Our purchasing consortium equips public technical schools, and their automation courses have no robot that a pupil can carry to a desk and program.
We invite designs for a desktop parallel-link robot arm with four axes and an electric gripper.

1. Supply 1,000 a year, at no more than 900 euro each with gripper.
2. Move 500 g anywhere out to 320 mm from the base's turning axis, down to desk level. The tool must hang upright throughout.
3. Turn the base through 180°. The three main axes must reach 40°/s under load, and the tool 60°/s through 180°.
4. Return to a taught point within 0.2 mm.
5. Grip parts up to 35 mm wide, and keep hold if the gripper loses its current.
6. Let pupils change tools without a key. Provide vacuum for our suction cups, which take 4 mm hose; schools have no compressed air.
7. Run from our 12 V, 60 W adapters (5.5 x 2.1 mm plug). Accept our micro-USB leads, with plug bodies of 10.6 x 8.5 mm, and our four-pin sensor plugs of 2.0 mm pitch.
8. One button on the machine must cut every drive.
9. Apart from the arm's links and tool, everything must stay inside an upright cylinder of 180 mm diameter about the turning axis, so that two fit on a desk. Mass with gripper: 2.7 kg at most.
10. Stand free on a desk for light work, and accept M4 bolts into our baseboards for the rest.
11. Work six hours a day, 200 days a year, for five years, in dry classrooms.
12. Use motors and bearings of standard sizes, since we tender for spares separately.

The maker should be a general machine builder with regular access to casting, electronics assembly, sheet-metal work, plastics and rubber moulding, turning, welding, gear cutting, printing, milling and surface treatment.

---

**What 500 g asks of the shoulder**

The payload weighs 4.9 N. The forearm, wrist and gripper add about 0.21 kg. With the lower arm level, its drive must hold (0.5 + 0.21) x 9.81 x 0.142 = 0.99 N m, or about 1.05 with the arm's own weight. The forearm's drive needs about 1.0 N m. The base lifts nothing: 0.5 kg at 320 mm is 0.05 kg m², which 0.6 N m, from a motor kept at half current, brings to 40°/s in about 0.06 s.

**Keeping motors off the arm**

A serial arm with a motor at the elbow is simpler to draw. But a 226 g stepper there adds 0.226 x 9.81 x 0.142 = 0.31 N m, and the shoulder would need 1.36. So both arm motors stand on the turntable. The left one turns the lower arm. The right one turns a crank, whose rod pulls the forearm's tail.

Two more rods hold the tool upright. One runs from a fixed pin on the left gearbox to a plate at the elbow, the other from that plate to the wrist. A levelling motor at the wrist would add mass at the worst place. The weight keeps all three rods in tension, so flat 2.5 mm bars are enough: the drive rod, the most loaded, takes up to 1.0 / (0.0464 x sin 26°) = 49 N, or 6 MPa beside its bearings, and 6061-T6 yields at about 275 MPa.

The lower arm is 142 mm long, and the wrist pivot lies 158.8 mm from the elbow. The controller keeps the links between 25° and 150° apart, clear of the dead centres. At 150° the shoulder and wrist pivots are 290 mm apart. With the tool axis at 320 mm and the gripper at the desk they need only 257 mm.

**One drive, three times**

The price rules out closed-loop servos and precision reducers. A 0.33 N m NEMA 17 stepper, at 95% gearing and three quarters of its torque while turning, gives 0.235 N m per unit of ratio. A 4.5:1 stage would reach 1.06 N m and leave nothing over. With 18 and 92 teeth the ratio is 5.11:1, which gives 1.20 N m turning and 1.60 N m holding.

An in-line planetary head 40 mm long would put the motor's end 18 + 40 + 34 = 92 mm from the middle, outside the 90 mm radius. A single spur stage instead sets the motor 27.5 mm behind the shaft, with its end at 70 mm. Both gearboxes use the same cases, one turned over.

The pinions are hardened 16MnCr5. The shoulder wheels carry weight all day and are 42CrMo4. The base wheel sees little besides acceleration and is brass. At 1.2 N m the tooth force is 1.2 / 0.023 = 52 N.

**Bearings and the play they leave**

The payload and arm tip the turntable with about 2.3 N m. One 40 x 52 x 7 four-point bearing takes this and leaves a 28 mm bore in the hub, narrowing to 22 mm in the turntable, for cables. Each shoulder shaft has two 8 x 16 x 5 bearings, with centres 10 mm apart. Twelve flanged ball bearings carry the link pivots; plain bushes would cost less but may wear loose over five school years.

The base motor slides into mesh, which leaves about 0.009 mm at the teeth: 0.009 / 23 x 320 = 0.13 mm at full reach. The shoulder gears have fixed centres and 0.06 mm of play, or 0.06 / 23 x 142 = 0.37 mm at the elbow. Weight holds the teeth to one side, except where the load changes over.

**A wrist that pupils can open**

The tool block slides into a slot and an M4 thumb screw clamps it. A micro servo turns the gripper. The payload sits 41 mm in front of that axis and bends it with 0.2 N m, so an 8 x 12 x 3.5 bearing relieves the servo's spline.

Fingers driven straight by a servo would open when the current fails. Here a geared motor turns an M4 screw, whose 3.6° lead is well below a friction angle of about 10°. With 0.063 N m the nut pulls about 150 N. The links turn that into 9.8 N a finger when shut, and more on a wider part. With rubber at a friction of 0.5, 2 x 0.5 x 9.8 = 9.8 N holds the 4.9 N part. Friction grips should hold twice the weight, and 0.045 N m would hold only 7 N. The motor stalls at 0.076 N m on a full 6 V; whether it reaches 0.063 at the end of the harness is to be tested.

**Metal without dies**

Some two dozen aluminium shapes at 1,000 a year do not repay casting. At 5,000 euro a die, they would add over 100 euro to each arm in the first year. They are milled or turned from 6061-T6, then anodised, except for the pump's clip inside the base. That asks for inside corners with a cutter's radius and bores reached from few sides. The floor, rear panel and other plain flat covers are laser-cut 5052 sheet, the rods are cut from 6061 plate and reamed, and the forearm is sawn 6063 tube. At 13 x 14 x 1.5 mm that is no common stock size, so a source must be found or the section changed. Only the rubber pads and ABS button caps need moulds.

**Cables, air and heat**

The harness and a 4 mm hose rise through the hub. The base wheel grips them, an arc slot in the deck clears their swing, and a loop on the floor takes up the turn. Behind the arm's root they have a bow for the shoulder's travel. The pump and vent valve sit on the floor plate. Gap pads and posts lead the stepper drivers' heat into the deck.

**Building and servicing**

The base's encoder board and the turning ring go onto the shell first, then the base motor, main board and rear panel. Each gearbox is closed round its shaft before it is dowelled to the turntable. Forearm, elbow plate, wrist, upper rod and tool follow. The arm's leads are plugged in from below, and the floor goes on last. Four screws open the base again. The shoulder motors' screws still lie inside the gearboxes, so changing one means opening its case.

**Check against the brief**

The model that follows still lacks the changes this text asks for and must not be released without them.

1. Volume suits the processes. Price: not costed, and a full costing must show at most 900 euro before release; the common drive, spur gearing and absence of casting dies serve it, while the brakes add to it.
2. Payload and reach at 320 mm: met by calculation, 1.05 N m against 1.20, and 257 mm against 290. Close in: missed, since at desk level the crank's travel keeps the tool axis about 190 mm from the turning axis. The groove for the crank's stop pin must be longer; what rods, cables and base allow is to be worked out. The upright tool is met by the rods.
3. Base and tool travel: met, 180° each. Speed: 40°/s is only 34 rpm at the steppers; both speeds are to be tested loaded.
4. Repeatability: missed where the shoulder load changes side, as 0.37 mm exceeds 0.2. Elsewhere it is to be tested. Play in the closely spaced shaft bearings also counts, and the 12-bit encoders, at 0.22 mm a count at the elbow, are too coarse to correct it. The shoulder motors must slide into mesh too, each on a plate with screws reached from outside, leaving 0.009 / 23 x 142 = 0.06 mm where the teeth mesh tightest. The motors cover their cases almost edge to edge, so room for those screws is to be worked out. What the gears' runout adds, here and at the base, is to be tested. The tool servo's play counts too: at the jaws, 41 mm out, 0.28° is already 0.2 mm, so it must be measured before the servo is chosen.
5. Grip: the jaws open to about 40 mm at their narrowest, and the screw locks itself. On a 35 mm part the pads stand about 13° off parallel and bear on their heels, so that hold is to be tested.
6. Tool change: no key is needed, but whether the thumb screw's smooth 8 mm head gives fingers enough grip is to be tested. The hose ends at the wrist; holding power with your cups is to be tested.
7. Connections: met for power and USB, whose window of 11.5 x 9 mm clears your 10.6 x 8.5 mm plugs. The side socket takes four-pin JST PH plugs of 2.0 mm pitch; please confirm that yours are of that family. The power jack comes out flush with the panel's face, through a window that fits its body; with the jack behind the panel, the plug's body would stop 2.3 mm short of it and might not make contact. Estimated draw is 3.7 A, or 44.5 W with the converters at 90%, which leaves 15.5 W for the brakes.
8. Stop button: met, as the latching power button switches off the 12 V that feeds every drive, but it is the only hardware stop. There are no brakes, so the arm sinks when power goes; a pin limits the forearm's fall. Both arm motors need brakes that close without power and hold over 1.05 / 5.11 = 0.21 N m; room for them must be found.
9. Size: met without brakes, as the motors' far corners sweep 157 mm; with them it is open. Mass: met at 2.26 kg without brakes, which may add 0.44 kg at most.
10. Mounting: met, with three slots for M4. Standing free, the full payload is limited to about 170 mm, to be tested; beyond that the arm must be bolted down. At desk level the tool does not yet come that close, so the full payload can be lifted off the desk only with the arm bolted down. A warning printed on the front of the base must give the free-standing limit; the model does not have it yet.
11. Life: to be tested over 6 x 200 x 5 = 6,000 hours, above all the gripper motor's brushes and the bending cables; the fatigue of the shoulder gears' teeth is to be worked out. The only seals are bearing shields, which suits dry rooms.
12. Spares: met for the motors' frame sizes and the shaft, tool and thrust bearings. The steppers' short 12.5 mm shaft, the gripper motor's 20 mm threaded shaft, the four-point bearing and the pivot bearing with its extended inner ring are less common, and second sources are to be confirmed.

design.py (build123d, millimetres) builds the pieces and their assembly, and ends with product, the parts list, where each made piece names the folder of its shop programs. Its other words: bodies: what moves as one, the first standing still; joins: how the copies of a body hold; joints: a tree, each at 0 in the pose drawn; holds_by: the pair that keeps a setting, or hand, or load; loops: pins that close a linkage; couples: gears, screws, belts and cables; cables: drawn only; order: each copy with the way it comes from, and how far; show: about six seconds of the product at work; in_place: wound, tied or threaded where it sits; yearly: how many are made in a year; spec: the ratings, loads, sizes and flows of such a product; drives: what moves each axis; tools: tool points with their payload. Part 1 of 3:

FILE: design.py
"""Four-axis desktop parallel-link arm with an electric gripper.

Every link is drawn with X forward, Y to the arm's left and Z up. Gearbox pieces are drawn with Z outward along their shaft.
"""

from math import acos, atan2, cos, degrees, hypot, pi, radians, sin, sqrt, tan

from build123d import *


YAW, LEAN, RAISE, TWIST, SPREAD = 33, 23, 12.7, 15.5, 16.5

# Linkage
SHOULDER_X, SHOULDER_Z = 13.2, 61.5  # from the middle of the deck
ARM_L = 142
FORE_RUN, FORE_RISE = 158, 15.5  # the forearm's tube runs above the elbow
TAIL = (-45.8, -7.6)  # the crank pin and the forearm's tail
LEVEL = (-35.5, 18)  # the rod anchor and the elbow plate's rear pin
UPPER = (28.5, 26)  # the elbow plate's front pin and the wrist's lug
TOOL_X = 56.5

# Shop standards
EDGE, LEAD_IN = 0.4, 0.3
PITCH = {1.6: 0.35, 2: 0.4, 2.5: 0.45, 3: 0.5, 4: 0.7}
CLEAR = {1.6: 1.8, 2: 2.2, 2.5: 2.7, 3: 3.4, 4: 4.5}
SUNK_HEAD = {1.6: 3.2, 2: 4.5, 2.5: 5.6, 3: 6.72}
CAP_HEAD = {2: 3.8, 2.5: 4.5, 3: 5.5}
PAN_HEAD = {2: (4, 1.6), 2.5: (5, 2.1), 3: (5.6, 2.4)}
PRESS, LIGHT_PRESS, SLIP = 0.03, 0.02, 0.03  # light: hardened hubs, dowels and the slewing bearing
DOWEL_D, DOWEL_L, RELIEF, LAND_D = 2, 6, 0.5, 5  # the small dowels; a board's copper stands clear of the metal by the relief
DOWEL_FLOAT = 0.2  # the second dowel of a pair has that much room each way along its slot
N7, K5 = 0.01, 0.005  # a small bearing's seat is that much under its ring, and its journal that much over
ANODISED = "#56565d anodised aluminium"
UP, DOWN, LEFT, RIGHT, FORE, AFT = (0, 0, 1), (0, 0, -1), (0, 1, 0), (0, -1, 0), (1, 0, 0), (-1, 0, 0)

# Base; heights count from the deck, the top of the shell
FOOT_H, PLATE_T, SHELL_H = 1, 3, 42
DECK_Z = FOOT_H + PLATE_T + SHELL_H
BASE_HALF, BASE_X, BASE_CORNER = 55, -2, 15
WALL, DECK_T, REAR_WALL = 3, 4, 5
TAB_W, TAB_OUT, TAB_SLOT = 60, 11, (42, 4.5)
FLOOR_SCREWS = [(BASE_X + x, y) for x in (-26, 26) for y in (-50, 50)]
FEET = [(BASE_X + x, y) for x in (-43, 43) for y in (-43, 43)]
BUTTON_X, BUTTON_YS, BUTTON_D, BUTTON_HOLE, BUTTON_TOP = -46, (33, 15, -15, -33), 6.2, 7, 4
PUSH_TRAVEL, LATCH_TRAVEL, SWITCH_H = 0.25, 2.5, 20.5
PUSH_BODY, LATCH_BODY = (6, 6, 4.3), (9, 9.6, 9.5)
WINDOW_X, WINDOW_Z, WINDOW = -15, -15, (14, 7)
PANEL_W, PANEL_T, PANEL_GAP = 72, 2, 54
PANEL_SCREWS = [(y, z) for y in (-32, 32) for z in (-10, -34)]
BOARD_T, BOARD_Z, SMALL_BOARD_T = 1.6, -18, 1
POSTS, POST_D = [(-38, 24), (-38, -24), (-2, 37), (-2, -37)], 7
DRIVERS, DRIVER_W, DRIVER_H, GAP_PAD_T, GAP_PAD_SQUEEZE = [(-24, 13), (-24, -13), (-20, -33.5)], 5, 0.9, 1, 0.2  # left, right and base
JACK_Y, JACK_H, USB_Y, USB_WINDOW = -5.3, 6.5, 6.8, (11.5, 9)
PUMP_D, PUMP_L, PUMP_AT, PUMP_AXIS, PUMP_SLEEVE = 20, 40, (42, 34.6), 10.9, (19.4, 22.4)
CLIP_X, CLIP_W, CLIP_BORE, CLIP_HALF, CLIP_REACH = 33, 8, 22, 13.2, 11.2
CLIP_SCREWS = [(CLIP_X, PUMP_AT[1] + s * CLIP_REACH) for s in (-1, 1)]
VALVE_X, VALVE_L, VALVE_W, VALVE_H, VALVE_PORT, VALVE_SCREWS = -16, 20, 13, 15, (-3.5, 6), [(-5, 0), (-15, 0)]
DECK_SLOT, WHEEL_SLOT, LINER_T = (9.3, 9, 105), (9.2, 8.2, 12), 0.5  # radius, width, half angle: the wheel's slot grips the cords and the deck's clears their whole swing
SLEEVE_CORD, HOSE_D, MOUNT_AT, MOUNT_W, MOUNT_T = 4, 4, (-8, -33), 12.5, 3.5  # the cords' tie mount on the right wall
STOP_R, STOP_D, STOP_L, STOP_ANGLE, STOP_DEPTH = 18, 4, 12, 95, 2.5
SENSOR_SCREWS, SENSOR_PLUG = [(12, 0), (12, 21.5)], (12, 29.3)
CARRIER_T, DECK_SKIN = 2.5, 2
MESH_RANGE, MESH_SET = 0.5, 0.07  # the carrier slides that far each way; it is set in until 0.01 of backlash is left, 0.13 at 320 reach
CARRIER_Z = -DECK_SKIN - CARRIER_T

# Turntable
RING_D, RING_H, RING_FLAT = 87, 17, 37
RING_SCREWS = [(x, y) for x in (-27, 27) for y in (-27, 27)]
RING_DOWELS = [(21.3, -31), (21.3, 31)]
SLEW_ID, SLEW_OD, SLEW_W, SLEW_LAND = 40, 52, 7, 1.7  # thin-section four-point bearing
SLEW_Z = RING_H - SLEW_W
RETAINER_D, RETAINER_T, RETAINER_PCD = 67, 2, 59
HUB_D, HUB_TOP, HUB_GAP, HUB_BORE, HUB_PCD = 72, 27, 0.4, 28, 34
TABLE_T, TABLE_STEP, TABLE_BORE = 6, 3, 22
TABLE_SCREWS = [(28, -10), (28, 10), (-30, -4.5), (-30, 4.5)]
TABLE_DOWELS = [(30, 0), (-20, 0)]
BASE_WHEEL_Z = 3.5

# Drives: NEMA 17 steppers on one spur stage of 5.1 to 1
MODULE, PINION_TEETH, WHEEL_TEETH, BACKLASH = 0.5, 18, 92, 0.03
RATIO, CENTRES = WHEEL_TEETH / PINION_TEETH, MODULE * (PINION_TEETH + WHEEL_TEETH) / 2
PINION_W, PINION_AT = 5.5, 7  # a pinion is pressed on until it is flush with the end of its motor's shaft
WHEEL_W, WHEEL_BORE, WHEEL_Z, WHEEL_COLLAR, WHEEL_ROOM = 4, 9, 6.5, 10.4, 0.3
MOTOR_W, MOTOR_L, MOTOR_HOLES, MOTOR_PILOT, MOTOR_SHAFT = 42.3, 34, 31, 22, 5  # NEMA 17
MOTOR_CAP, MOTOR_PLUG_OUT, MOTOR_THREAD, MOTOR_GRIP = 9, 5, 4.5, 2.5
MAGNET_D, MAGNET_T = 6, 2.5
CASE_Y, CASE_HALF, CASE_REAR, CASE_WAIST = 18, 25, -50, 21.5
CASE_SEAM, MOTOR_FACE, CASE_T, CASE_STEP = 11, 18, 24.5, -6
CASE_SCREWS = [(21, -21), (21, 21), (-45.5, -8), (-45.5, 8)]
CASE_DOWELS = [(-29, -15), (-29, 15)]
SHAFT_D, SEAT_D, SEAT_W, SEAT_LIP = 8, 16, 5, 1  # 688 bearings
SHAFT_END, SHAFT_TIP, CRANK_SHAFT_TIP, SHAFT_FLAT, SHAFT_FLOAT = 15.6, -24, -9.8, 3.4, 0.1
LID_T, LID_FRONT, LID_HALF, LID_NOTCH = 1.5, 23.2, 21.3, -9.6
LID_SCREWS = [(20.3, -18.4), (20.3, 18.4), (0, -16.6), (0, 16.6)]
ENCODER_BAY, ENCODER_SCREWS, ENCODER_RELIEF = (-4.7, 23.3, 14.5), [(10, 10.8), (19, -11.2)], 8.2
RIBBON_SLOT, RIBBON_Z, LEAD_SOCKET = (19, 4), 21, (4.5, -8)
LUG_X, LUG_Z, LUG_R, LUG_T, LUG_SUNK = 10.5, -16.5, 6.5, 6, 1
BRACKET_DOWEL_X, BRACKET_DOWEL_DEPTH = 14.7, 3.5
BRACKET_FOOT = HUB_TOP + TABLE_T - SHOULDER_Z
BRACKET_Y = CASE_Y + LUG_SUNK - LUG_T / 2

# Pivots: flanged 4 x 8 x 3 bearings on M4 low-head screws; the inner ring stands out 0.3 on each side
PIVOT_D, PIVOT_OD, PIVOT_FLANGE, PIVOT_L = 4, 8, 9.2, 3.6
PIVOT_GAP, PIVOT_RIM = 0.2, 0.6
ROD_Y, ROD_T, ROD_EYE, BOSS_R = 12.5, 2.5, 5.7, 4.5
DRIVE_BAR, LEVELLING_BAR, UPPER_BAR = (-1.3, ROD_EYE), (-5.2, 0.8), (-4, 4)  # each rod's edges, from the line through its eyes
ROD_STOP = (27, 46, 3.3)  # the levelling rod's stop tab: from, to, height

# Lower arm and crank
ARM_HALF, CHEEK_T, ARM_ROOT, ARM_HEAD, ARM_BACK, ARM_WEB = 7, 2.5, 11.5, 8, 15, 6
ARM_NECK, WEB_ENDS = (119.5, 129), (1, 137)
SLEEVE_D, COLLAR_D, COLLAR_END, SET_SCREW_Y = 11, 22, 17.5, 14
ARM_SCREWS, ARM_DOWEL = [[(8.3 * cos(radians(a)), 8.3 * sin(radians(a))) for a in angles] for angles in (range(135, 316, 60), [225])]
CLEAT_SCREWS, CLEAT_T, CLEAT_HALF = (123.5, 133), 5, 3.2
TIE_Z, TIE_W, TIE_T, HARNESS_D = 118, 2.5, 1, 3
CRANK_Y, CRANK_HUB_D, CRANK_SWING = 8.1, 17, (-101, 5)
CRANK_ANGLE, CRANK_STOP_R, CRANK_LOBE = degrees(atan2(TAIL[1], TAIL[0])) % 360, 12.5, 3.8  # its pin meets the ends of a groove 1.6 degrees beyond the swing

# Forearm and elbow
TUBE_W, TUBE_H, TUBE_WALL = 13, 14, 1.5
TUBE_REAR = [(-27, 7), (-33, 0), (-21, -2.5), (-16.5, -7)]  # from the tube's middle line
TONGUE_SCREWS, TONGUE_T, TONGUE_END = (14, 23), 5, 28
TONGUE_DOWELS, TONGUE_TOE = [(10.3, 2.4), (31, -2.4)], 34
KNUCKLE_R, TAIL_T, AXLE_D, AXLE_NOSE = 5.7, 3.3, 7, 6
HOSE_SLOT, BRANCH_SLOT, NOSE_NOTCH = (29, 54), (76, 102), (14, 4)
KNUCKLE_HALF = ARM_HALF - CHEEK_T - PIVOT_GAP
PLATE_Y, ELBOW_HUB_D, ELBOW_HUB_R, ELBOW_EARS, POST_L = 8.1, 10.5, 6.5, [(-7.3, 4.8), (7.3, 4.8)], 22
ELBOW_SPIGOT_Y, ELBOW_FLANGE_Y = KNUCKLE_HALF + 2 * PIVOT_L - PIVOT_GAP - ROD_T, KNUCKLE_HALF + 2 * PIVOT_L + PIVOT_GAP + ROD_T
ELBOW_RECESS = 2.2
ELBOW_HUB_Y = ELBOW_FLANGE_Y + ELBOW_RECESS
STRAP_X, STRAP_W, STRAP_T, STRAP_DROP = 94, 17, 1.5, 5.3

# Wrist and tool block; heights count from the wrist pivot
WRIST_FRONT, WRIST_TOP, WRIST_SEAM, WRIST_FLOOR, WRIST_BOTTOM, WRIST_HEEL = 44.7, 3.5, -9.7, -11.2, -24.3, 17
WRIST_IN = TUBE_W / 2 + PIVOT_GAP
BLOCK_HALF, BLOCK_FRONT, BLOCK_TOP, BLOCK_BOTTOM, BLOCK_LID_T = 9, 78.3, -16.7, -28, 1.5
SHANK_W, SHANK_TOP, THUMB_X, THUMB_D, THUMB_H, THUMB_L = 10, -19, 26, 8, 5.5, 11
THUMB_THREAD = 7  # with no tool in the wrist, the thread's end stops the screw short of the board
FACE_HOLES = [(-5.75, -23), (5.75, -23)]
WRIST_BOARD_SCREWS, WRIST_RELIEF_END = [(31.5, 3.8), (41, -3.8)], 28.5
WRIST_SOCKETS = {"harness": (23, 0), "servo": (38.8, 3.5), "gripper": (9.5, 0), "tip switch": (14.5, -3)}
SERVO_X, SERVO_L, SERVO_W, SERVO_TOP, SERVO_EAR_T, SERVO_HOLES = 62, 22.5, 12, 0.7, 2.3, 27.5  # micro servo
SERVO_BOTTOM, SERVO_NOSE = -21, -23.5
SPLINE_D, SPLINE_ROOT, SPLINE_TEETH, SPLINE_END, SERVO_PLUG_H = 4.8, 4.4, 21, -27.9, 14.5  # 21-tooth servo spline
TURN_ID, TURN_OD, TURN_W, TURN_LIP, TURN_SHOULDER = 8, 12, 3.5, 10.6, 9  # the tool axis's MR128 bearing
SERVO_SCREWS = [(SERVO_X + s * SERVO_HOLES / 2, 0) for s in (-1, 1)]

# Gripper; X counts from the tool axis
MOUNT_TOP, GRIP_LID_TOP, GRIP_TOP, GRIP_FLOOR, GRIP_BOTTOM = -31.6, -33.6, -36, -48.1, -50.5
GRIP_REAR, GRIP_FRONT, GRIP_HALF = -31.5, 16, 11.25
MOUNT_SCREWS = [(x, y) for x in (-12, 9) for y in (-6, 6)]
GRIP_EARS, GRIP_EAR_R, GRIP_EAR_T = [(10.5, -15), (10.5, 15)], 2.8, 2.2
GRIP_SCREWS, GRIP_SUNK = [(-28.3, -8.3), (-28.3, 8.3)], 4.7
N20_FACE, N20_L, N20_W, N20_H, LEAD_SCREW_L = -6, 24, 10, 12, 20  # N20 gearmotor with an M4 shaft
N20_BOSS, N20_TABS, N20_FLOAT = (5, 1.2), (4.3, 1.5), 0.3  # its rear boss and solder tabs, and its play in the bed
THRUST_D, THRUST_W, THRUST_WALL, COLLAR_T, BUFFER_T = 9, 4, 14.2, 2, 1  # F4-9M thrust bearing, thin nut and O-ring at the screw's tip
GRIP_AXIS_Z = GRIP_FLOOR + N20_H / 2
FINGER_AT, FINGER_Z, FINGER_H, FINGER_AXLE, FINGER_PIN, FINGER_EYE = (-21, 8.2), -43.2, 10, 2.5, (40, 3.5), 2.4
FINGER_Y, FINGER_T, FINGER_KNEE, FINGER_PAD, FINGER_TIP, FINGER_NOSE, FINGER_PLAY = 4.75, 2.8, 52, 55.5, 71.5, -7.3, 0.05
PAD_L, PAD_T, PAD_TILT, PAD_HOLLOW = 13.7, 3.8, 4, (6, 1.2)
LINK_L, LINK_H, LINK_EYE, LINK_W, LINK_PLAY, PIN_D = 22.6, 4.4, 1.9, 3, 0.15, 2
LINK_KNEE = (17.1, -1.5, 3.2)  # the hollow that clears the body's corner
NUT_L, NUT_HALF, NUT_PIN_Y, NUT_WEB, NUT_WING, NUT_PLAY, NUT_WAY, SLOT_FLOOR = 4, 7.5, 4.9, 2.9, 10.4, 0.1, (-4.9, 9), 4


# Sketches and features that several pieces use

def turned(point, angle):
    a = radians(angle)
    return point[0] * cos(a) - point[1] * sin(a), point[0] * sin(a) + point[1] * cos(a)


def polar(diameter, count, start=0):
    return [turned((diameter / 2, 0), start + 360 * k / count) for k in range(count)]


def mirrored(half):
    """The corners of an outline that is symmetric about X, from those of its upper half."""
    return half + [(x, -y, *r) for x, y, *r in reversed(half)]


def outline(corners):
    """A sketch through corners (x, y) or (x, y, fillet radius), anticlockwise."""
    with BuildSketch() as sketch:
        Polygon(*[c[:2] for c in corners], align=None)
        for x, y, radius in (c for c in corners if len(c) == 3):
            fillet(sketch.vertices().sort_by_distance((x, y, 0))[0], radius)
    return sketch.sketch


def strung(circles):
    """A sketch whose edge runs anticlockwise from circle (x, y, r) to circle on tangents; r < 0 is hollow, r = 0 a corner."""
    pairs = list(zip(circles, circles[1:] + circles[:1]))
    normals = [atan2(b[1] - a[1], b[0] - a[0]) - acos((a[2] - b[2]) / hypot(b[0] - a[0], b[1] - a[1])) for a, b in pairs]
    on = lambda c, angle: (c[0] + c[2] * cos(angle), c[1] + c[2] * sin(angle))
    with BuildSketch() as sketch:
        with BuildLine():
            for (a, b), before, after in zip(pairs, normals[-1:] + normals, normals):
                sweep = (after - before) % (2 * pi) - (2 * pi if a[2] < 0 else 0)
                if a[2]:
                    ThreePointArc(on(a, before), on(a, before + sweep / 2), on(a, after))
                Line(on(a, after), on(b, after))
        make_face()
    return sketch.sketch


def oblong(x0, x1, y0, y1, radius=0):
    return outline([(x, y, radius) if radius else (x, y) for x, y in ((x0, y0), (x1, y0), (x1, y1), (x0, y1))])


def discs(spots, diameter):
    with BuildSketch() as sketch:
        with Locations(*spots):
            Circle(diameter / 2)
    return sketch.sketch


def arc_slot(radius, width, half):
    """About the origin, to either side of -X."""
    with BuildSketch() as sketch:
        with BuildLine(mode=Mode.PRIVATE) as path:
            CenterArc((0, 0), radius, 180 - half, 2 * half)
        SlotArc(path.wire(), width)
    return sketch.sketch


def teeth(count):
    """An involute spur gear, 20 degrees, with a tooth on X."""
    pitch, involute = MODULE * count / 2, lambda a: tan(a) - a
    base, root, tip = pitch * cos(radians(20)), pitch - 1.25 * MODULE, pitch + MODULE
    half = lambda r: degrees((pi * MODULE / 2 - BACKLASH) / (2 * pitch) + involute(radians(20)) - involute(acos(min(base / r, 1))))
    flank = (max(base, root), pitch, tip)
    at = lambda r, s, tooth=0: turned((r, 0), 360 * tooth / count + s * half(r))
    with BuildLine() as tooth:
        for s in (-1, 1):
            ThreePointArc(*[at(r, s) for r in flank])
            if base > root:
                Line(at(root, s), at(base, s))
        RadiusArc(at(tip, -1), at(tip, 1), -tip)
        RadiusArc(at(root, 1), at(root, -1, 1), -root)
    return Face(Wire([edge.rotate(Axis.Z, 360 * k / count) for k in range(count) for edge in tooth.wire().order_edges()]))


def rise(sketch, z0, z1, mode=Mode.ADD):
    """Extrudes a plan (x, y) from z0 to z1."""
    extrude(Plane.XY.offset(z0) * sketch, z1 - z0, dir=UP, mode=mode)


def across(sketch, y0, y1, mode=Mode.ADD):
    """Extrudes a side view (x, z) from y0 to y1."""
    extrude(Plane.XZ.offset(-y0) * sketch, y1 - y0, dir=LEFT, mode=mode)


def along(sketch, x0, x1, mode=Mode.ADD):
    """Extrudes a front view (y, z) from x0 to x1."""
    extrude(Plane.YZ.offset(x0) * sketch, x1 - x0, dir=FORE, mode=mode)


def spin(profile):
    """Revolves a half section (r, z) about Z."""
    revolve(Plane.XZ * outline(profile), Axis.Z)


def break_rim(part, axis, *ends):
    """Chamfers the outer edge of the lowest (0) or highest (-1) faces."""
    for end in ends:
        chamfer([e for f in part.faces().filter_by(axis).group_by(axis)[end] for e in f.outer_wire().edges()], EDGE)


def at_z(spots, z):
    return [(x, y, z) for x, y in spots]


def at_y(spots, y):
    return [(x, y, z) for x, z in spots]


def at_x(spots, x):
    return [(x, y, z) for y, z in spots]


def hole(spots, way, d, depth, end="through", kind="drill", mouth=0, counterbore=None):
    """Holes from spots along way. end: through, point (the drill's) or flat. kind: drill, fit (H7) or tap (d is the thread, depth its length)."""
    mouth = mouth or (d + 2 * LEAD_IN if kind == "fit" else 0)
    section = [(0, 0), (mouth / 2, 0), (d / 2, (mouth - d) / 2)] if mouth else [(0, 0), (d / 2, 0)]
    if counterbore:
        section = [(0, 0), (counterbore[0] / 2, 0), (counterbore[0] / 2, counterbore[1]), (d / 2, counterbore[1])]
    section.append((d / 2, depth))
    if end == "point":
        core, run_out = {"drill": (d, 0), "fit": (d - 0.2, 0.6), "tap": (d - PITCH.get(d, 0), 2 * PITCH.get(d, 0))}[kind]
        section += [(core / 2, depth), (core / 2, depth + run_out)] if run_out else []
        section.append((0, depth + run_out + core / 2 / tan(radians(70))))
    else:
        section.append((0, depth))
    cutter = Solid.revolve(Face(Wire.make_polygon([(r, 0, z) for r, z in section])), 360, Axis.Z)
    add([Plane(spot, z_dir=way) * cutter for spot in spots], mode=Mode.SUBTRACT)


def tapped(spots, way, size, depth, end="point"):
    hole(spots, way, size, depth, end, "tap")


def reamed(spots, way, d, depth, end="through"):
    hole(spots, way, d, depth, end, "fit")


def hole_and_slot(spots, way, d, depth, end="through"):
    """For a pair of dowels: a reamed hole, and a slot that points at it, milled from a pilot hole."""
    first, second = spots
    reamed([first], way, d, depth, end)
    hole([second], way, d - 0.2, depth, end, mouth=d + 2 * LEAD_IN)
    with BuildSketch() as slot:
        SlotCenterToCenter(2 * DOWEL_FLOAT, d + SLIP)
    extrude(Plane(second, x_dir=Vector(first) - Vector(second), z_dir=way) * slot.sketch, depth, dir=way, mode=Mode.SUBTRACT)


def countersunk(spots, way, size, depth):
    hole(spots, way, CLEAR[size], depth, mouth=SUNK_HEAD[size])


def counterbored(spots, way, size, depth, sunk):
    hole(spots, way, CLEAR[size], depth, counterbore=(CAP_HEAD[size] + 0.5, sunk))


def octagon(inset=0.0, radius=0.8):
    half, flat = BASE_HALF - inset, BASE_HALF - BASE_CORNER - inset * tan(radians(22.5))
    return [(BASE_X + x, y, radius) for x, y in mirrored([(half, flat), (flat, half), (-flat, half), (-half, flat)])]


def motor_screws(x):
    return [(x + dx, dy) for dx, dy in polar(MOTOR_HOLES * sqrt(2), 4, 45)]


# Base

def bottom_plate_sketch():
    tab = [(BASE_HALF, -TAB_W / 2, 2), (BASE_HALF + TAB_OUT, -TAB_W / 2, 4), (BASE_HALF + TAB_OUT, TAB_W / 2, 4), (BASE_HALF, TAB_W / 2, 2)]
    corner = [(BASE_HALF, BASE_HALF - BASE_CORNER, 0.8), (BASE_HALF - BASE_CORNER, BASE_HALF, 0.8)]
    edge = [(*turned(p, a), p[2]) for a in (-90, 0, 90, 180) for p in (corner if a == 180 else tab + corner)]
    with BuildSketch() as sketch:
        add(outline([(BASE_X + x, y, r) for x, y, r in edge]))
        with Locations((BASE_X, 0)):
            with PolarLocations(BASE_HALF + TAB_OUT / 2, 3, -90, 270):
                SlotOverall(*TAB_SLOT, rotation=90, mode=Mode.SUBTRACT)
    return sketch.sketch


def make_bottom_plate():
    with BuildPart() as plate:
        rise(bottom_plate_sketch(), 0, PLATE_T)
        countersunk(at_z(FLOOR_SCREWS, 0), UP, 3, PLATE_T)
        countersunk(at_z(CLIP_SCREWS, 0), UP, 2, PLATE_T)
        countersunk([(VALVE_X + x, PUMP_AT[1] + y, 0) for x, y in VALVE_SCREWS], UP, 2.5, PLATE_T)
    return plate.part


def make_base_shell():
    rear, inner = BASE_X - BASE_HALF, BASE_HALF - WALL
    with BuildPart() as shell:
        rise(outline(octagon()), -SHELL_H, 0)
        break_rim(shell, Axis.Z, 0, -1)
        with BuildSketch(Plane.XY.offset(-SHELL_H)) as room:
            add(outline(octagon(WALL, 6)))
            add(oblong(rear, rear + REAR_WALL, -inner, inner), mode=Mode.SUBTRACT)
            add(discs(FLOOR_SCREWS, 8), mode=Mode.SUBTRACT)
            fillet([v for v in room.vertices() if any(hypot(v.X - x, v.Y - y) < 4.1 and abs(abs(v.Y) - inner) < 0.01 for x, y in FLOOR_SCREWS)], 5.2)
            fillet(room.vertices().group_by(Axis.X)[0], 5.2)
            add(oblong(rear - 1, rear + 10, -PANEL_GAP / 2, PANEL_GAP / 2))
        extrude(amount=SHELL_H - DECK_T, mode=Mode.SUBTRACT)
        rise(discs(POSTS, POST_D), BOARD_Z, -DECK_T)
        rise(discs(DRIVERS, POST_D), BOARD_Z + DRIVER_H + GAP_PAD_T - GAP_PAD_SQUEEZE, -DECK_T)  # they lead the drivers' heat into the deck
        rise(oblong(rear - 1, rear + PANEL_T, -PANEL_W / 2, PANEL_W / 2), -SHELL_H, 0, Mode.SUBTRACT)
        across(Pos(WINDOW_X, WINDOW_Z) * oblong(-WINDOW[0] / 2, WINDOW[0] / 2, -WINDOW[1] / 2, WINDOW[1] / 2, 1.6), -BASE_HALF, -inner + 0.5, Mode.SUBTRACT)
        rise(arc_slot(*DECK_SLOT), -DECK_T, 0, Mode.SUBTRACT)
        rise(arc_slot(STOP_R, STOP_D + 0.7, STOP_ANGLE - 1), -STOP_DEPTH, 0, Mode.SUBTRACT)
        rise(Pos(*SENSOR_PLUG) * oblong(-4.5, 4.5, -3.5, 3.5, 2.1), -DECK_T, 0, Mode.SUBTRACT)
        with BuildSketch(mode=Mode.PRIVATE) as relief:  # under the encoder board
            add([oblong(-5, 18.5, -5.8, 5.8, 1.6), oblong(5.5, 18.5, 0, 35, 1.6)])
            add(discs(SENSOR_SCREWS, LAND_D), mode=Mode.SUBTRACT)
        extrude(relief.sketch, RELIEF, dir=DOWN, mode=Mode.SUBTRACT)
        rise(oblong(5.5, 49.6, -35.2, 35.2, 5.2), -DECK_T, -DECK_SKIN, Mode.SUBTRACT)  # the motor carrier's seat, open to the ends of the cords' slot
        hole([(CENTRES, 0, 0)], DOWN, 12.5, DECK_T)
        hole(at_z(RING_SCREWS, 0), DOWN, CLEAR[3], DECK_T)
        hole([(BUTTON_X, y, 0) for y in BUTTON_YS], DOWN, BUTTON_HOLE, DECK_T)
        hole_and_slot(at_z(RING_DOWELS, 0), DOWN, 3, DECK_SKIN)
        tapped(at_z(SENSOR_SCREWS, 0), DOWN, 2, DECK_SKIN, "through")
        tapped(at_z(POSTS, BOARD_Z), UP, 3, 5.5)
        tapped(at_z(FLOOR_SCREWS, -SHELL_H), UP, 3, 6.5)
        tapped(at_x(PANEL_SCREWS, rear + PANEL_T), FORE, 2, REAR_WALL - PANEL_T, "through")
    return shell.part


def carrier_sketch():
    return outline(mirrored([(49, 21, 3), (33, 21, 2), (33, 31, 3), (24, 35, 3), (17, 35, 3), (17, 24.5, 1.5), (7.5, 24.5, 3)]))


def make_motor_carrier():
    with BuildPart() as carrier:  # it slides along the ring's dowels to set the mesh
        with BuildSketch():
            add(carrier_sketch())
            for spots, width in ((RING_DOWELS, 3.1), (RING_SCREWS[2:], CLEAR[3])):
                with Locations(*spots):
                    SlotCenterToCenter(2 * MESH_RANGE, width, mode=Mode.SUBTRACT)
        extrude(amount=CARRIER_T)
        reamed([(CENTRES, 0, CARRIER_T)], DOWN, MOTOR_PILOT, CARRIER_T)
        countersunk(at_z(motor_screws(CENTRES), CARRIER_T), DOWN, 3, CARRIER_T)
        hole(at_z(SENSOR_SCREWS, CARRIER_T), DOWN, 3, CARRIER_T)  # clear of the encoder's screws
    return carrier.part


def make_pump_clip():
    """A saddle that stands on z = 0, about the pump's axis, X."""
    with BuildPart() as clip:
        along(strung([(-CLIP_HALF, 0, 0), (CLIP_HALF, 0, 0), (0, PUMP_AXIS, CLIP_HALF)]), -CLIP_W / 2, CLIP_W / 2)
        along(discs([(0, PUMP_AXIS)], CLIP_BORE), -CLIP_W / 2, CLIP_W / 2, Mode.SUBTRACT)
        along(oblong(-CLIP_BORE / 4, CLIP_BORE / 4, 0, PUMP_AXIS), -CLIP_W / 2, CLIP_W / 2, Mode.SUBTRACT)
        tapped([(0, s * CLIP_REACH, 0) for s in (-1, 1)], UP, 2, 3.6)
    return clip.part


def make_rear_panel():
    """Drawn flat, as seen from inside: X to the arm's left, Y up."""
    with BuildPart() as panel:
        with BuildSketch():
            add(oblong(-PANEL_W / 2 + 0.15, PANEL_W / 2 - 0.15, -SHELL_H + 0.1, 0))
            with Locations((JACK_Y, BOARD_Z + 5.5)):
                RectangleRounded(9.5, 11.5, 0.5, mode=Mode.SUBTRACT)  # the power jack's body, flush with the panel's face
            with Locations((USB_Y, BOARD_Z + 1.3)):
                RectangleRounded(*USB_WINDOW, 1.2, mode=Mode.SUBTRACT)  # micro USB plug, overmould 10.6 x 8.5
        extrude(amount=PANEL_T)
        countersunk(at_z(PANEL_SCREWS, 0), UP, 2, PANEL_T)
    return panel.part


def make_button_cap():
    top = BUTTON_TOP + DECK_T + 1.5
    with BuildPart() as cap:
        spin([(1.75, 0), (BUTTON_D / 2 + 0.9, 0), (BUTTON_D / 2 + 0.9, 1), (BUTTON_D / 2 + 0.05, 1), (BUTTON_D / 2 - 0.1, top, 0.5), (0, top), (0, top - 1.5), (1.6, top - 1.5)])
    return cap.part


MAIN_BOARD = [(16, 23), (16, 45), (-46, 45), (-51.3, 39.7), (-51.3, 26.3), (-54.5, 26.3), (-54.5, -26.3), (-51.3, -26.3), (-51.3, -39.7), (-46, -45),
              (-21.3, -45), (-21.3, -51.3), (-6, -51.3), (-6, -45), (16, -45), (16, -23), (5, -23), (5, -13), (-15, -13), (-15, 13), (5, 13), (5, 23)]
SENSOR_BOARD = [(-3.4, -4.3), (17, -4.3), (17, 33.5), (7, 33.5), (7, 4.3), (-3.4, 4.3)]
ENCODER_BOARD = [(ENCODER_BAY[0] + 0.3, -14.2), (ENCODER_BAY[1] - 0.3, -14.2), (ENCODER_BAY[1] - 0.3, 14.2), (ENCODER_BAY[0] + 0.3, 14.2)]
WRIST_BOARD = [(8.5, -6.3), (43.7, -6.3), (43.7, 6.3), (8.5, 6.3)]
BOARD_CORNER = {"main": 1, "sensor": 1, "encoder": 2, "wrist": 1}


def bare_board(corners, radius, thickness, screws, size):
    with BuildPart() as board:
        rise(outline([(x, y, radius) for x, y in corners]), 0, thickness)
        hole(at_z(screws, 0), UP, size + 0.2, thickness)
    return board.part


def make_main_board():
    mouth = SOCKETS["jack"][0]
    with BuildPart() as board:
        add(bare_board(MAIN_BOARD, BOARD_CORNER["main"], BOARD_T, POSTS, 3))
        with BuildSketch():  # the power jack's three lugs
            with Locations((mouth + 7.7, JACK_Y), (mouth + 13.7, JACK_Y), Location((mouth + 10.7, JACK_Y - 4.7, 0), 90)):
                SlotOverall(3, 1, rotation=90)
        extrude(amount=BOARD_T, mode=Mode.SUBTRACT)
    return board.part


def make_base_encoder_board():
    return bare_board(SENSOR_BOARD, BOARD_CORNER["sensor"], SMALL_BOARD_T, SENSOR_SCREWS, 2)


def make_encoder_board():
    return bare_board(ENCODER_BOARD, BOARD_CORNER["encoder"], SMALL_BOARD_T, ENCODER_SCREWS, 2)


def make_wrist_board():
    return bare_board(WRIST_BOARD, BOARD_CORNER["wrist"], SMALL_BOARD_T, WRIST_BOARD_SCREWS, 2)


# Turntable

def ring_section(bore, outside, z0, z1, chamfer_size=LEAD_IN):
    a, b, c = bore / 2, outside / 2, chamfer_size
    return [(a + c, z0), (b - c, z0), (b, z0 + c), (b, z1 - c), (b - c, z1), (a + c, z1), (a, z1 - c), (a, z0 + c)]


RING_BORE, SLEW_SHOULDER = SLEW_OD - 2 * SLEW_LAND, SLEW_ID + 2 * SLEW_LAND - 0.4
SEAT_R, JOURNAL_R = (SLEW_OD - LIGHT_PRESS) / 2, (SLEW_ID + LIGHT_PRESS) / 2
RING_SECTION = [(RING_BORE / 2, 0), *ring_section(0, RING_D, 0, RING_H, EDGE)[1:5], (SEAT_R + EDGE, RING_H), (SEAT_R, RING_H - EDGE), (SEAT_R, SLEW_Z), (RING_BORE / 2, SLEW_Z)]
HUB_RELIEF = RING_H + RETAINER_T + 0.5
HUB_SECTION = [(HUB_BORE / 2 + EDGE, SLEW_Z), (JOURNAL_R - EDGE, SLEW_Z), (JOURNAL_R, SLEW_Z + EDGE), (JOURNAL_R, RING_H), (SLEW_SHOULDER / 2, RING_H), (SLEW_SHOULDER / 2, RING_H + HUB_GAP),
               *ring_section(HUB_BORE, HUB_D, RING_H + HUB_GAP, HUB_TOP, EDGE)[1:7], (HUB_BORE / 2, SLEW_Z + EDGE)]
TABLE_SECTION = ring_section(TABLE_BORE, HUB_D, 0, TABLE_T, EDGE)
WHEEL_R, PINION_R = MODULE * (WHEEL_TEETH + 2) / 2, MODULE * (PINION_TEETH + 2) / 2
SPIGOT_R = (HUB_BORE - SLIP) / 2
BASE_WHEEL_SECTION = [(0, BASE_WHEEL_Z), (WHEEL_R, BASE_WHEEL_Z), (WHEEL_R, BASE_WHEEL_Z + WHEEL_W), (SLEW_SHOULDER / 2, BASE_WHEEL_Z + WHEEL_W), (SLEW_SHOULDER / 2, SLEW_Z),
                      (SPIGOT_R, SLEW_Z), (SPIGOT_R, SLEW_Z + 2 - EDGE), (SPIGOT_R - EDGE, SLEW_Z + 2), (0, SLEW_Z + 2)]


def make_lower_ring():
    with BuildPart() as ring:
        spin(RING_SECTION)
        rise(oblong(-RING_D, -RING_FLAT, -RING_D, RING_D), 0, RING_H, Mode.SUBTRACT)
        rise(strung([(CENTRES - 8, 0, PINION_R + 1), (CENTRES, 0, PINION_R + 1)]), 0, SLEW_Z - 1, Mode.SUBTRACT)  # room for the pinion
        rise(oblong(6, 18, 10, 34.6, 3.1), 0, 3, Mode.SUBTRACT)  # room for the encoder board
        tapped(at_z(RING_SCREWS, 0), UP, 3, 7)
        reamed(at_z(RING_DOWELS, 0), UP, 3 - LIGHT_PRESS, 3.5, "point")
        tapped(at_z(polar(RETAINER_PCD, 6, 30), RING_H), DOWN, 2, 5)
    return ring.part


def make_bearing_retainer():
    with BuildPart() as retainer:
        with BuildSketch():
            Circle(RETAINER_D / 2)
            Circle(RING_BORE / 2 + 0.2, mode=Mode.SUBTRACT)
        extrude(amount=RETAINER_T)
        countersunk(at_z(polar(RETAINER_PCD, 6, 30), RETAINER_T), DOWN, 2, RETAINER_T)
    return retainer.part


def make_hub():
    with BuildPart() as hub:
        spin(HUB_SECTION)
        with BuildSketch(Plane.XY.offset(RING_H + HUB_GAP)):  # room for the retainer
            Circle(RETAINER_D / 2 + 0.5)
            Circle(SLEW_SHOULDER / 2, mode=Mode.SUBTRACT)
        extrude(amount=HUB_RELIEF - RING_H - HUB_GAP, mode=Mode.SUBTRACT)
        tapped(at_z(polar(HUB_PCD, 4, 45), SLEW_Z), UP, 2.5, 7.2)
        tapped(at_z(TABLE_SCREWS, HUB_TOP), DOWN, 3, HUB_TOP - HUB_RELIEF, "through")
        reamed(at_z(TABLE_DOWELS, HUB_TOP), DOWN, 3 - LIGHT_PRESS, 4, "point")
    return hub.part


def make_base_wheel():
    with BuildPart() as wheel:
        rise(teeth(WHEEL_TEETH), BASE_WHEEL_Z, BASE_WHEEL_Z + WHEEL_W)
        spin([(0, BASE_WHEEL_Z + WHEEL_W), *BASE_WHEEL_SECTION[3:]])
        rise(arc_slot(*WHEEL_SLOT), 0, RING_H, Mode.SUBTRACT)
        counterbored(at_z(polar(HUB_PCD, 4, 45), BASE_WHEEL_Z), UP, 2.5, SLEW_Z - BASE_WHEEL_Z, 2.8)
        hole([(0, 0, BASE_WHEEL_Z)], UP, MAGNET_D + 0.1, MAGNET_T, "flat")
        reamed([(-STOP_R, 0, BASE_WHEEL_Z)], UP, STOP_D - LIGHT_PRESS, SLEW_Z - BASE_WHEEL_Z)
    return wheel.part


def under_brackets(half):
    return [(SHOULDER_X + x, y) for y in (BRACKET_Y, -BRACKET_Y) for x in (-half, half)]


def make_turntable():
    with BuildPart() as table:
        spin(TABLE_SECTION)
        for y0, y1 in ((CASE_Y + LUG_SUNK, HUB_D), (-HUB_D, -CASE_Y - LUG_SUNK)):
            rise(oblong(-HUB_D, HUB_D, y0, y1), TABLE_T - TABLE_STEP, TABLE_T, Mode.SUBTRACT)
        hole(at_z(TABLE_SCREWS, TABLE_T), DOWN, CLEAR[3], TABLE_T, counterbore=(6, 1))
        hole_and_slot(at_z(TABLE_DOWELS, 0), UP, 3, TABLE_T)
        countersunk(at_z(under_brackets(LUG_X), 0), UP, 3, TABLE_T)
        reamed(at_z(under_brackets(BRACKET_DOWEL_X), TABLE_T), DOWN, DOWEL_D, DOWEL_L / 2, "point")
    return table.part


def make_gearbox_bracket():
    saddle, inner, r = -CASE_HALF - 1.3, LUG_X - LUG_R, 1.6
    with BuildPart() as bracket:
        rise(strung([(-LUG_X - LUG_R, BRACKET_FOOT, 0), (LUG_X + LUG_R, BRACKET_FOOT, 0), (LUG_X, LUG_Z, LUG_R), (inner - r, saddle + r, -r), (r - inner, saddle + r, -r), (-LUG_X, LUG_Z, LUG_R)]),
             LUG_SUNK - LUG_T, LUG_SUNK)
        countersunk([(x, LUG_Z, LUG_SUNK - LUG_T) for x in (-LUG_X, LUG_X)], UP, 3, LUG_T)
        tapped([(x, BRACKET_FOOT, LUG_SUNK - LUG_T / 2) for x in (-LUG_X, LUG_X)], LEFT, 3, 7)
        hole_and_slot([(x, BRACKET_FOOT, LUG_SUNK - LUG_T / 2) for x in (-BRACKET_DOWEL_X, BRACKET_DOWEL_X)], LEFT, DOWEL_D, BRACKET_DOWEL_DEPTH, "point")
    return bracket.part


# Gearboxes; the right one is the left one turned over

def case_sketch():
    return outline(mirrored([(CASE_HALF, CASE_HALF, 4), (-5, CASE_HALF, 8), (-14, CASE_WAIST, 8), (CASE_REAR, CASE_WAIST, 4)]))


def make_inner_case():
    with BuildPart() as case:
        rise(case_sketch(), 0, CASE_SEAM)
        break_rim(case, Axis.Z, 0, -1)
        for x in (-LUG_X, LUG_X):
            for s in (-1, 1):
                rise(strung([(x, s * LUG_Z, LUG_R + SLIP), (x, 2 * s * LUG_Z, LUG_R + SLIP)]), 0, LUG_SUNK, Mode.SUBTRACT)  # the bracket's pilots
        middle, half = CRANK_ANGLE + RAISE + sum(CRANK_SWING) / 2, (CRANK_SWING[1] - CRANK_SWING[0]) / 2
        rise(Rot(0, 0, middle - 180) * arc_slot(CRANK_STOP_R, STOP_D + 0.7, half), 0, STOP_DEPTH, Mode.SUBTRACT)  # for the crank's stop pin
        floor = SEAT_LIP + SEAT_W
        rise(discs([(0, 0)], 2 * (WHEEL_R + WHEEL_ROOM)), floor, CASE_SEAM, Mode.SUBTRACT)
        rise(strung([(-CENTRES, 0, PINION_R + 1), (8 - CENTRES, 0, PINION_R + 1)]), floor - 1, CASE_SEAM, Mode.SUBTRACT)
        hole([(0, 0, floor)], DOWN, SEAT_D - 2.5, floor)
        reamed([(0, 0, floor)], DOWN, SEAT_D - N7, SEAT_W, "flat")
        reamed(at_z(CASE_DOWELS, CASE_SEAM), DOWN, 2, 4, "point")
        counterbored(at_z(CASE_SCREWS, 0), UP, 2.5, CASE_SEAM, 3)
        tapped([(x, y, LUG_SUNK) for x in (-LUG_X, LUG_X) for y in (-LUG_Z, LUG_Z)], UP, 3, floor - LUG_SUNK, "through")
        tapped([(LEVEL[0], -LEVEL[1], 0)], UP, 4, 7.2)
    return case.part


def encoder_relief():
    return oblong(*ENCODER_BAY[:2], -ENCODER_RELIEF, ENCODER_RELIEF, 2.1)


def make_outer_case():
    with BuildPart() as case:
        rise(case_sketch(), CASE_SEAM, CASE_T)
        break_rim(case, Axis.Z, 0, -1)
        rise(oblong(CASE_REAR - 1, CASE_STEP, -CASE_HALF - 1, CASE_HALF + 1), MOTOR_FACE, CASE_T, Mode.SUBTRACT)
        rise(oblong(CASE_STEP - 5, LID_FRONT + 0.15, -LID_HALF - 0.15, LID_HALF + 0.15, 2.6), CASE_T - LID_T, CASE_T, Mode.SUBTRACT)
        rise(oblong(*ENCODER_BAY[:2], -ENCODER_BAY[2], ENCODER_BAY[2], 2.1), MOTOR_FACE, CASE_T - LID_T, Mode.SUBTRACT)
        rise(encoder_relief(), MOTOR_FACE - RELIEF, MOTOR_FACE, Mode.SUBTRACT)
        along(strung([(s * (RIBBON_SLOT[0] - RIBBON_SLOT[1]) / 2, RIBBON_Z, RIBBON_SLOT[1] / 2) for s in (-1, 1)]), ENCODER_BAY[1] - 0.5, CASE_HALF, Mode.SUBTRACT)
        hole([(0, 0, CASE_SEAM)], UP, 9, MOTOR_FACE - CASE_SEAM, counterbore=(SEAT_D - 2.5, SEAT_W + 0.7))
        reamed([(0, 0, CASE_SEAM)], UP, SEAT_D - N7, SEAT_W, "flat")
        hole_and_slot(at_z(CASE_DOWELS, CASE_SEAM), UP, 2, MOTOR_FACE - CASE_SEAM)
        hole([(-CENTRES, 0, MOTOR_FACE)], DOWN, 12.5, MOTOR_FACE - CASE_SEAM, counterbore=(MOTOR_PILOT + 0.1, 2.2))
        counterbored(at_z(motor_screws(-CENTRES), CASE_SEAM), UP, 3, MOTOR_FACE - CASE_SEAM, MOTOR_FACE - CASE_SEAM - MOTOR_GRIP)
        tapped(at_z(CASE_SCREWS[:2], CASE_SEAM), UP, 2.5, 5)
        tapped(at_z(CASE_SCREWS[2:], CASE_SEAM), UP, 2.5, MOTOR_FACE - CASE_SEAM, "through")
        tapped(at_z(LID_SCREWS, CASE_T - LID_T), DOWN, 1.6, 4.2)
        tapped(at_z(ENCODER_SCREWS, MOTOR_FACE), DOWN, 2, 4)
    return case.part


def make_gearbox_lid():
    notch = [(CASE_STEP, LID_NOTCH + 4.5), (-2, LID_NOTCH + 4.5, 1.5), (-2, LID_NOTCH - 3, 1.5), (CASE_STEP, LID_NOTCH - 3)]
    with BuildPart() as lid:
        rise(outline([(CASE_STEP, -LID_HALF, 1), (LID_FRONT, -LID_HALF, 2.6), (LID_FRONT, LID_HALF, 2.6), (CASE_STEP, LID_HALF, 1), *notch]), 0, LID_T)
        countersunk(at_z(LID_SCREWS, LID_T), DOWN, 1.6, LID_T)
    return lid.part


SLIDE_R, BEARING_R = (SHAFT_D - SLIP) / 2, (SHAFT_D + K5) / 2
PINION_BORE = MOTOR_SHAFT - LIGHT_PRESS


def shaft_section(tip):
    """The end for the hub, a journal, the collar that the wheel is pressed against, the wheel's seat and the other journal."""
    inner, outer = SEAT_LIP + SEAT_W, CASE_SEAM - SHAFT_FLOAT
    return [(0, tip), (SLIDE_R - LEAD_IN, tip), (SLIDE_R, tip + LEAD_IN), (SLIDE_R, 0), (BEARING_R, SEAT_LIP / 2), (BEARING_R, inner), (WHEEL_COLLAR / 2, inner), (WHEEL_COLLAR / 2, WHEEL_Z),
            ((WHEEL_BORE + PRESS) / 2, WHEEL_Z), *ring_section(0, WHEEL_BORE + PRESS, WHEEL_Z, outer, 0.2)[3:5], (BEARING_R, outer), (BEARING_R, SHAFT_END - LEAD_IN), (BEARING_R - LEAD_IN, SHAFT_END), (0, SHAFT_END)]


def gearbox_shaft(tip):
    with BuildPart() as shaft:
        spin(shaft_section(tip))
        rise(oblong(SHAFT_FLAT, SHAFT_D, -SHAFT_D, SHAFT_D), tip, -1, Mode.SUBTRACT)
        rise(oblong(-SHAFT_D, SHAFT_D, -SHAFT_D, -SHAFT_FLAT), tip, -1, Mode.SUBTRACT)
        hole([(0, 0, SHAFT_END)], DOWN, MAGNET_D + 0.1, MAGNET_T, "flat")
    return shaft.part


def make_output_shaft():
    """It runs through the arm's hub and ends short of the crank's shaft, so each shaft has its own two bearings and no third."""
    return gearbox_shaft(SHAFT_TIP)


def make_crank_shaft():
    return gearbox_shaft(CRANK_SHAFT_TIP)


def make_wheel():
    with BuildPart() as wheel:
        rise(teeth(WHEEL_TEETH), 0, WHEEL_W)
        reamed([(0, 0, 0)], UP, WHEEL_BORE, WHEEL_W)
    return wheel.part


def make_pinion():
    with BuildPart() as pinion:
        rise(teeth(PINION_TEETH), 0, PINION_W)
        reamed([(0, 0, PINION_W)], DOWN, PINION_BORE, PINION_W)
    return pinion.part


# Links

SLEEVE_R = (SLEEVE_D - SLIP) / 2
ARM_HUB_SECTION = [(SHAFT_D / 2 + LEAD_IN, -ARM_HALF), (SLEEVE_R - LEAD_IN, -ARM_HALF), (SLEEVE_R, LEAD_IN - ARM_HALF), (SLEEVE_R, ARM_HALF),
                   *ring_section(SHAFT_D, COLLAR_D, ARM_HALF, COLLAR_END)[1:7], (SHAFT_D / 2, LEAD_IN - ARM_HALF)]
ANCHOR_SECTION = ring_section(PIVOT_D + 0.2, 7, 0, CASE_Y - ROD_Y - ROD_T - 2 * PIVOT_GAP, 0.2)
AXLE_STEP = TUBE_W / 2 - TUBE_WALL  # its body passes freely through the left wall; head and nose are pressed in together, up to the shoulder
AXLE_SECTION = [(0, -TUBE_W / 2), *ring_section(0, AXLE_NOSE + PRESS, -TUBE_W / 2, -AXLE_STEP, 0.2)[1:3], ((AXLE_NOSE + PRESS) / 2, -AXLE_STEP), (AXLE_D / 2 - 0.1, -AXLE_STEP),
                (AXLE_D / 2 - 0.1, AXLE_STEP - LEAD_IN), ((AXLE_D + PRESS) / 2, AXLE_STEP), *ring_section(0, AXLE_D + PRESS, 0, TUBE_W / 2, 0.2)[3:5], (0, TUBE_W / 2)]
THUMB_SECTION = [(0, 0), *ring_section(0, THUMB_D, 0, THUMB_H, EDGE)[1:5], (2, THUMB_H), (2, THUMB_H + THUMB_L - 0.5), (1.5, THUMB_H + THUMB_L), (0, THUMB_H + THUMB_L)]


def make_arm_hub():
    """Z runs to the left from the arm's middle, as on the left gearbox."""
    with BuildPart() as hub:
        spin(ARM_HUB_SECTION)
        tapped([(x, -z, ARM_HALF) for x, z in ARM_SCREWS], UP, 2, 4.5)
        reamed([(x, -z, ARM_HALF) for x, z in ARM_DOWEL], UP, DOWEL_D, DOWEL_L - CHEEK_T, "point")
        tapped([(COLLAR_D / 2, 0, SET_SCREW_Y)], AFT, 4, COLLAR_D / 2 - 2, "through")
        tapped([(0, -COLLAR_D / 2, SET_SCREW_Y)], LEFT, 4, COLLAR_D / 2 - 2, "through")
    return hub.part


def arm_front(z):
    """How far the tapered web stands in front of the pivots."""
    return ARM_ROOT + (ARM_HEAD - ARM_ROOT) * z / ARM_L

def make_lower_arm():
    inside = ARM_HALF - CHEEK_T
    with BuildPart() as arm:
        across(strung([(0, 0, ARM_ROOT), (0, ARM_L, ARM_HEAD), (-ARM_HEAD - 5.2, ARM_NECK[1] + 1.5, -5.2), (3 - ARM_BACK, ARM_NECK[0] - 1, 3), (5 - ARM_BACK, 14, 5)]), -ARM_HALF, ARM_HALF)
        break_rim(arm, Axis.Y, 0, -1)
        across(oblong(-ARM_BACK - 1, ARM_WEB, -ARM_BACK, ARM_L + ARM_BACK), -inside, inside, Mode.SUBTRACT)
        along(oblong(-inside, inside, -ARM_BACK - 5, WEB_ENDS[0], 2.1), 0, ARM_BACK, Mode.SUBTRACT)
        along(oblong(-inside, inside, WEB_ENDS[1], ARM_L + ARM_BACK, 2.1), 0, ARM_BACK, Mode.SUBTRACT)
        reamed([(0, ARM_HALF, 0)], RIGHT, SLEEVE_D, 2 * ARM_HALF)
        reamed([(0, ARM_HALF, ARM_L)], RIGHT, PIVOT_OD - N7, 2 * ARM_HALF)
        hole(at_y(ARM_SCREWS, ARM_HALF), RIGHT, CLEAR[2], CHEEK_T)
        reamed(at_y(ARM_DOWEL, ARM_HALF), RIGHT, DOWEL_D, CHEEK_T)
        hole(at_y(ARM_SCREWS, -ARM_HALF), LEFT, CAP_HEAD[2] + 0.3, CHEEK_T)  # way in for the hub's screws
        for z in CLEAT_SCREWS:
            hole([(arm_front(z) + 0.1, 0, z)], AFT, CLEAR[2.5], arm_front(z) + 0.1 - ARM_WEB, mouth=SUNK_HEAD[2.5] + 0.4)
    return arm.part


def make_cable_cleat():
    with BuildPart() as cleat:  # anchors the harness below the elbow
        along(oblong(-CLEAT_HALF, CLEAT_HALF, TIE_Z - 4.5, CLEAT_SCREWS[1] + 2.8, 1), ARM_WEB - CLEAT_T, ARM_WEB)
        along(oblong(-ARM_HALF, ARM_HALF, TIE_Z - TIE_W / 2 - 0.5, TIE_Z + TIE_W / 2 + 0.5), ARM_WEB - TIE_T - 0.5, ARM_WEB, Mode.SUBTRACT)
        tapped([(ARM_WEB, 0, z) for z in CLEAT_SCREWS], AFT, 2.5, CLEAT_T, "through")
    return cleat.part


CRANK_STOP = turned((CRANK_STOP_R, 0), CRANK_ANGLE)


def make_crank():
    with BuildPart() as crank:
        across(strung([(0, 0, ARM_ROOT), (*TAIL, ROD_EYE)]), -CRANK_Y - ROD_T, -CRANK_Y)
        across(strung([(0, 0, CRANK_HUB_D / 2), (*CRANK_STOP, CRANK_LOBE)]), -COLLAR_END, -CRANK_Y)
        across(discs([TAIL], 2 * BOSS_R), -ROD_Y, -CRANK_Y)
        break_rim(crank, Axis.Y, 0, -1)
        reamed([(0, -COLLAR_END, 0)], LEFT, SHAFT_D, COLLAR_END - CRANK_Y)
        reamed(at_y([CRANK_STOP], -COLLAR_END), LEFT, STOP_D - LIGHT_PRESS, COLLAR_END - CRANK_Y)
        tapped(at_y([TAIL], -ROD_Y), LEFT, PIVOT_D, ROD_Y - CRANK_Y, "through")
        tapped([(CRANK_HUB_D / 2, -SET_SCREW_Y, 0)], AFT, 4, CRANK_HUB_D / 2 - 2, "through")
        tapped([(0, -SET_SCREW_Y, CRANK_HUB_D / 2)], DOWN, 4, CRANK_HUB_D / 2 - 2, "through")
    return crank.part


def rod(length, edges, stop=None):
    """A flat rod along X, with a bearing's seat in each eye."""
    with BuildPart() as bar:
        with BuildSketch() as plan:
            add(oblong(0, length, *edges))
            add(discs([(0, 0), (length, 0)], 2 * ROD_EYE))
            if stop:
                near, far, high = length - stop[0], length - stop[1], edges[1] + stop[2]
                add(outline([(far - 4, edges[1]), (near + 4, edges[1]), (near, high, 3), (far, high, 3)]))
            fillet([v for v in plan.vertices() if any(abs(v.Y - y) < 0.01 and abs(y) < ROD_EYE for y in edges)], 3)
        extrude(amount=ROD_T)
        reamed([(0, 0, ROD_T), (length, 0, ROD_T)], DOWN, PIVOT_OD - N7, ROD_T)
    return bar.part


def make_drive_rod():
    return rod(ARM_L, DRIVE_BAR)


def make_levelling_rod():
    return rod(ARM_L, LEVELLING_BAR, ROD_STOP)


def make_upper_rod():
    return rod(hypot(FORE_RUN, FORE_RISE), UPPER_BAR)


def make_rod_anchor():
    with BuildPart() as anchor:
        spin(ANCHOR_SECTION)
    return anchor.part


TUBE_FLOOR = FORE_RISE - TUBE_H / 2 + TUBE_WALL


def make_forearm():
    half, inside, top, bottom = TUBE_W / 2, TUBE_W / 2 - TUBE_WALL, FORE_RISE + TUBE_H / 2, FORE_RISE - TUBE_H / 2
    with BuildPart() as tube:
        across(strung([*[(x, FORE_RISE + z, 0) for x, z in TUBE_REAR], (FORE_RUN, FORE_RISE, TUBE_H / 2)]), -half, half)
        break_rim(tube, Axis.Y, 0, -1)
        along(oblong(-inside, inside, TUBE_FLOOR, top - TUBE_WALL), -50, FORE_RUN + 10, Mode.SUBTRACT)
        rise(oblong(-40, KNUCKLE_R + 2.2, -inside, inside, 2.1), bottom, TUBE_FLOOR, Mode.SUBTRACT)
        rise(oblong(*HOSE_SLOT, 0, inside, 2.1), bottom, TUBE_FLOOR, Mode.SUBTRACT)
        rise(oblong(*BRANCH_SLOT, -inside, 0, 2.1), bottom, TUBE_FLOOR, Mode.SUBTRACT)
        rise(oblong(FORE_RUN - NOSE_NOTCH[0], FORE_RUN + 15, -inside, inside, 2.1), top - TUBE_WALL, top, Mode.SUBTRACT)
        rise(oblong(FORE_RUN - NOSE_NOTCH[1], FORE_RUN + 15, -inside, inside, 2.1), bottom, TUBE_FLOOR, Mode.SUBTRACT)
        reamed([(FORE_RUN, half, FORE_RISE)], RIGHT, AXLE_D, TUBE_WALL)
        reamed([(FORE_RUN, half, FORE_RISE)], RIGHT, AXLE_NOSE, TUBE_W)
        reamed(at_z(TONGUE_DOWELS, bottom), UP, DOWEL_D, TUBE_WALL)
        hole([(x, 0, bottom) for x in TONGUE_SCREWS], UP, CLEAR[3], TUBE_WALL)
    return tube.part


def make_elbow_block():
    """The knuckle, the tongue that lies in the forearm's tube, and the tail."""
    top, root = TUBE_FLOOR + TONGUE_T, (-26.5, FORE_RISE + 1)
    with BuildPart() as block:
        across(strung([(0, 0, KNUCKLE_R), (KNUCKLE_R + 1.6, TUBE_FLOOR - 1.6, -1.6), (TONGUE_END, TUBE_FLOOR, 0), (TONGUE_END, top, 0), (3 - KNUCKLE_R, top - 3, 3)]), -KNUCKLE_HALF, KNUCKLE_HALF)
        across(outline([(TAIL[0] + 1.4, TAIL[1] - 1), (root[0] + 0.5, root[1] - 3.6, 3), (-9, TUBE_FLOOR, 2.1), (0, TUBE_FLOOR), (0, top), (root[0] + 12, top + 3.5, 5), (root[0] - 2.2, top + 4.5, 3), (TAIL[0] - 4.2, TAIL[1] + 3.3)]),
               -KNUCKLE_HALF, TAIL_T - KNUCKLE_HALF)
        across(oblong(TONGUE_END, TONGUE_TOE, TUBE_FLOOR, top), -KNUCKLE_HALF, 0)  # the hose passes beside this toe
        for s in (-1, 1):  # lead-in for the arm's fork
            revolve(outline([(KNUCKLE_R - EDGE, s * KNUCKLE_HALF), (KNUCKLE_R, s * (KNUCKLE_HALF - EDGE)), (KNUCKLE_R, s * KNUCKLE_HALF)][::s]), Axis.Y, 180, mode=Mode.SUBTRACT)
        across(discs([TAIL], 2 * ROD_EYE), -KNUCKLE_HALF, TAIL_T - KNUCKLE_HALF)
        across(discs([TAIL], 2 * BOSS_R), -ROD_Y, -KNUCKLE_HALF)
        reamed([(0, -KNUCKLE_HALF, 0)], LEFT, PIVOT_D, 2 * KNUCKLE_HALF)
        tapped(at_y([TAIL], -ROD_Y), LEFT, PIVOT_D, ROD_Y + TAIL_T - KNUCKLE_HALF, "through")
        tapped([(x, 0, top) for x in TONGUE_SCREWS], DOWN, 3, TONGUE_T, "through")
        reamed(at_z(TONGUE_DOWELS, top), DOWN, DOWEL_D, TONGUE_T)
    return block.part


def make_wrist_axle():
    with BuildPart() as axle:
        spin(AXLE_SECTION)
        tapped([(0, 0, TUBE_W / 2)], DOWN, PIVOT_D, TUBE_W, "through")
    return axle.part


def make_elbow_plate():
    with BuildPart() as plate:
        across(strung([(0, 0, ELBOW_HUB_R), (*UPPER, ROD_EYE), (*LEVEL, ROD_EYE)]), PLATE_Y, PLATE_Y + ROD_T)
        break_rim(plate, Axis.Y, 0)
        across(strung([(-3, 11.6, 2.2), (7.5, 11.6, 2.2), (18.5, 20.7, 2.1), (-21.5, 15.6, 2.1)]), PLATE_Y, ROD_Y, Mode.SUBTRACT)
        across(discs([UPPER, LEVEL], 2 * BOSS_R), PLATE_Y + 1, ROD_Y)
        reamed([(0, PLATE_Y + ROD_T, 0)], RIGHT, ELBOW_HUB_D, ROD_T)
        tapped(at_y([UPPER, LEVEL], ROD_Y), RIGHT, PIVOT_D, ROD_Y - PLATE_Y, "through")
        tapped(at_y(ELBOW_EARS, PLATE_Y + ROD_T), RIGHT, 2, ROD_T, "through")
    return plate.part
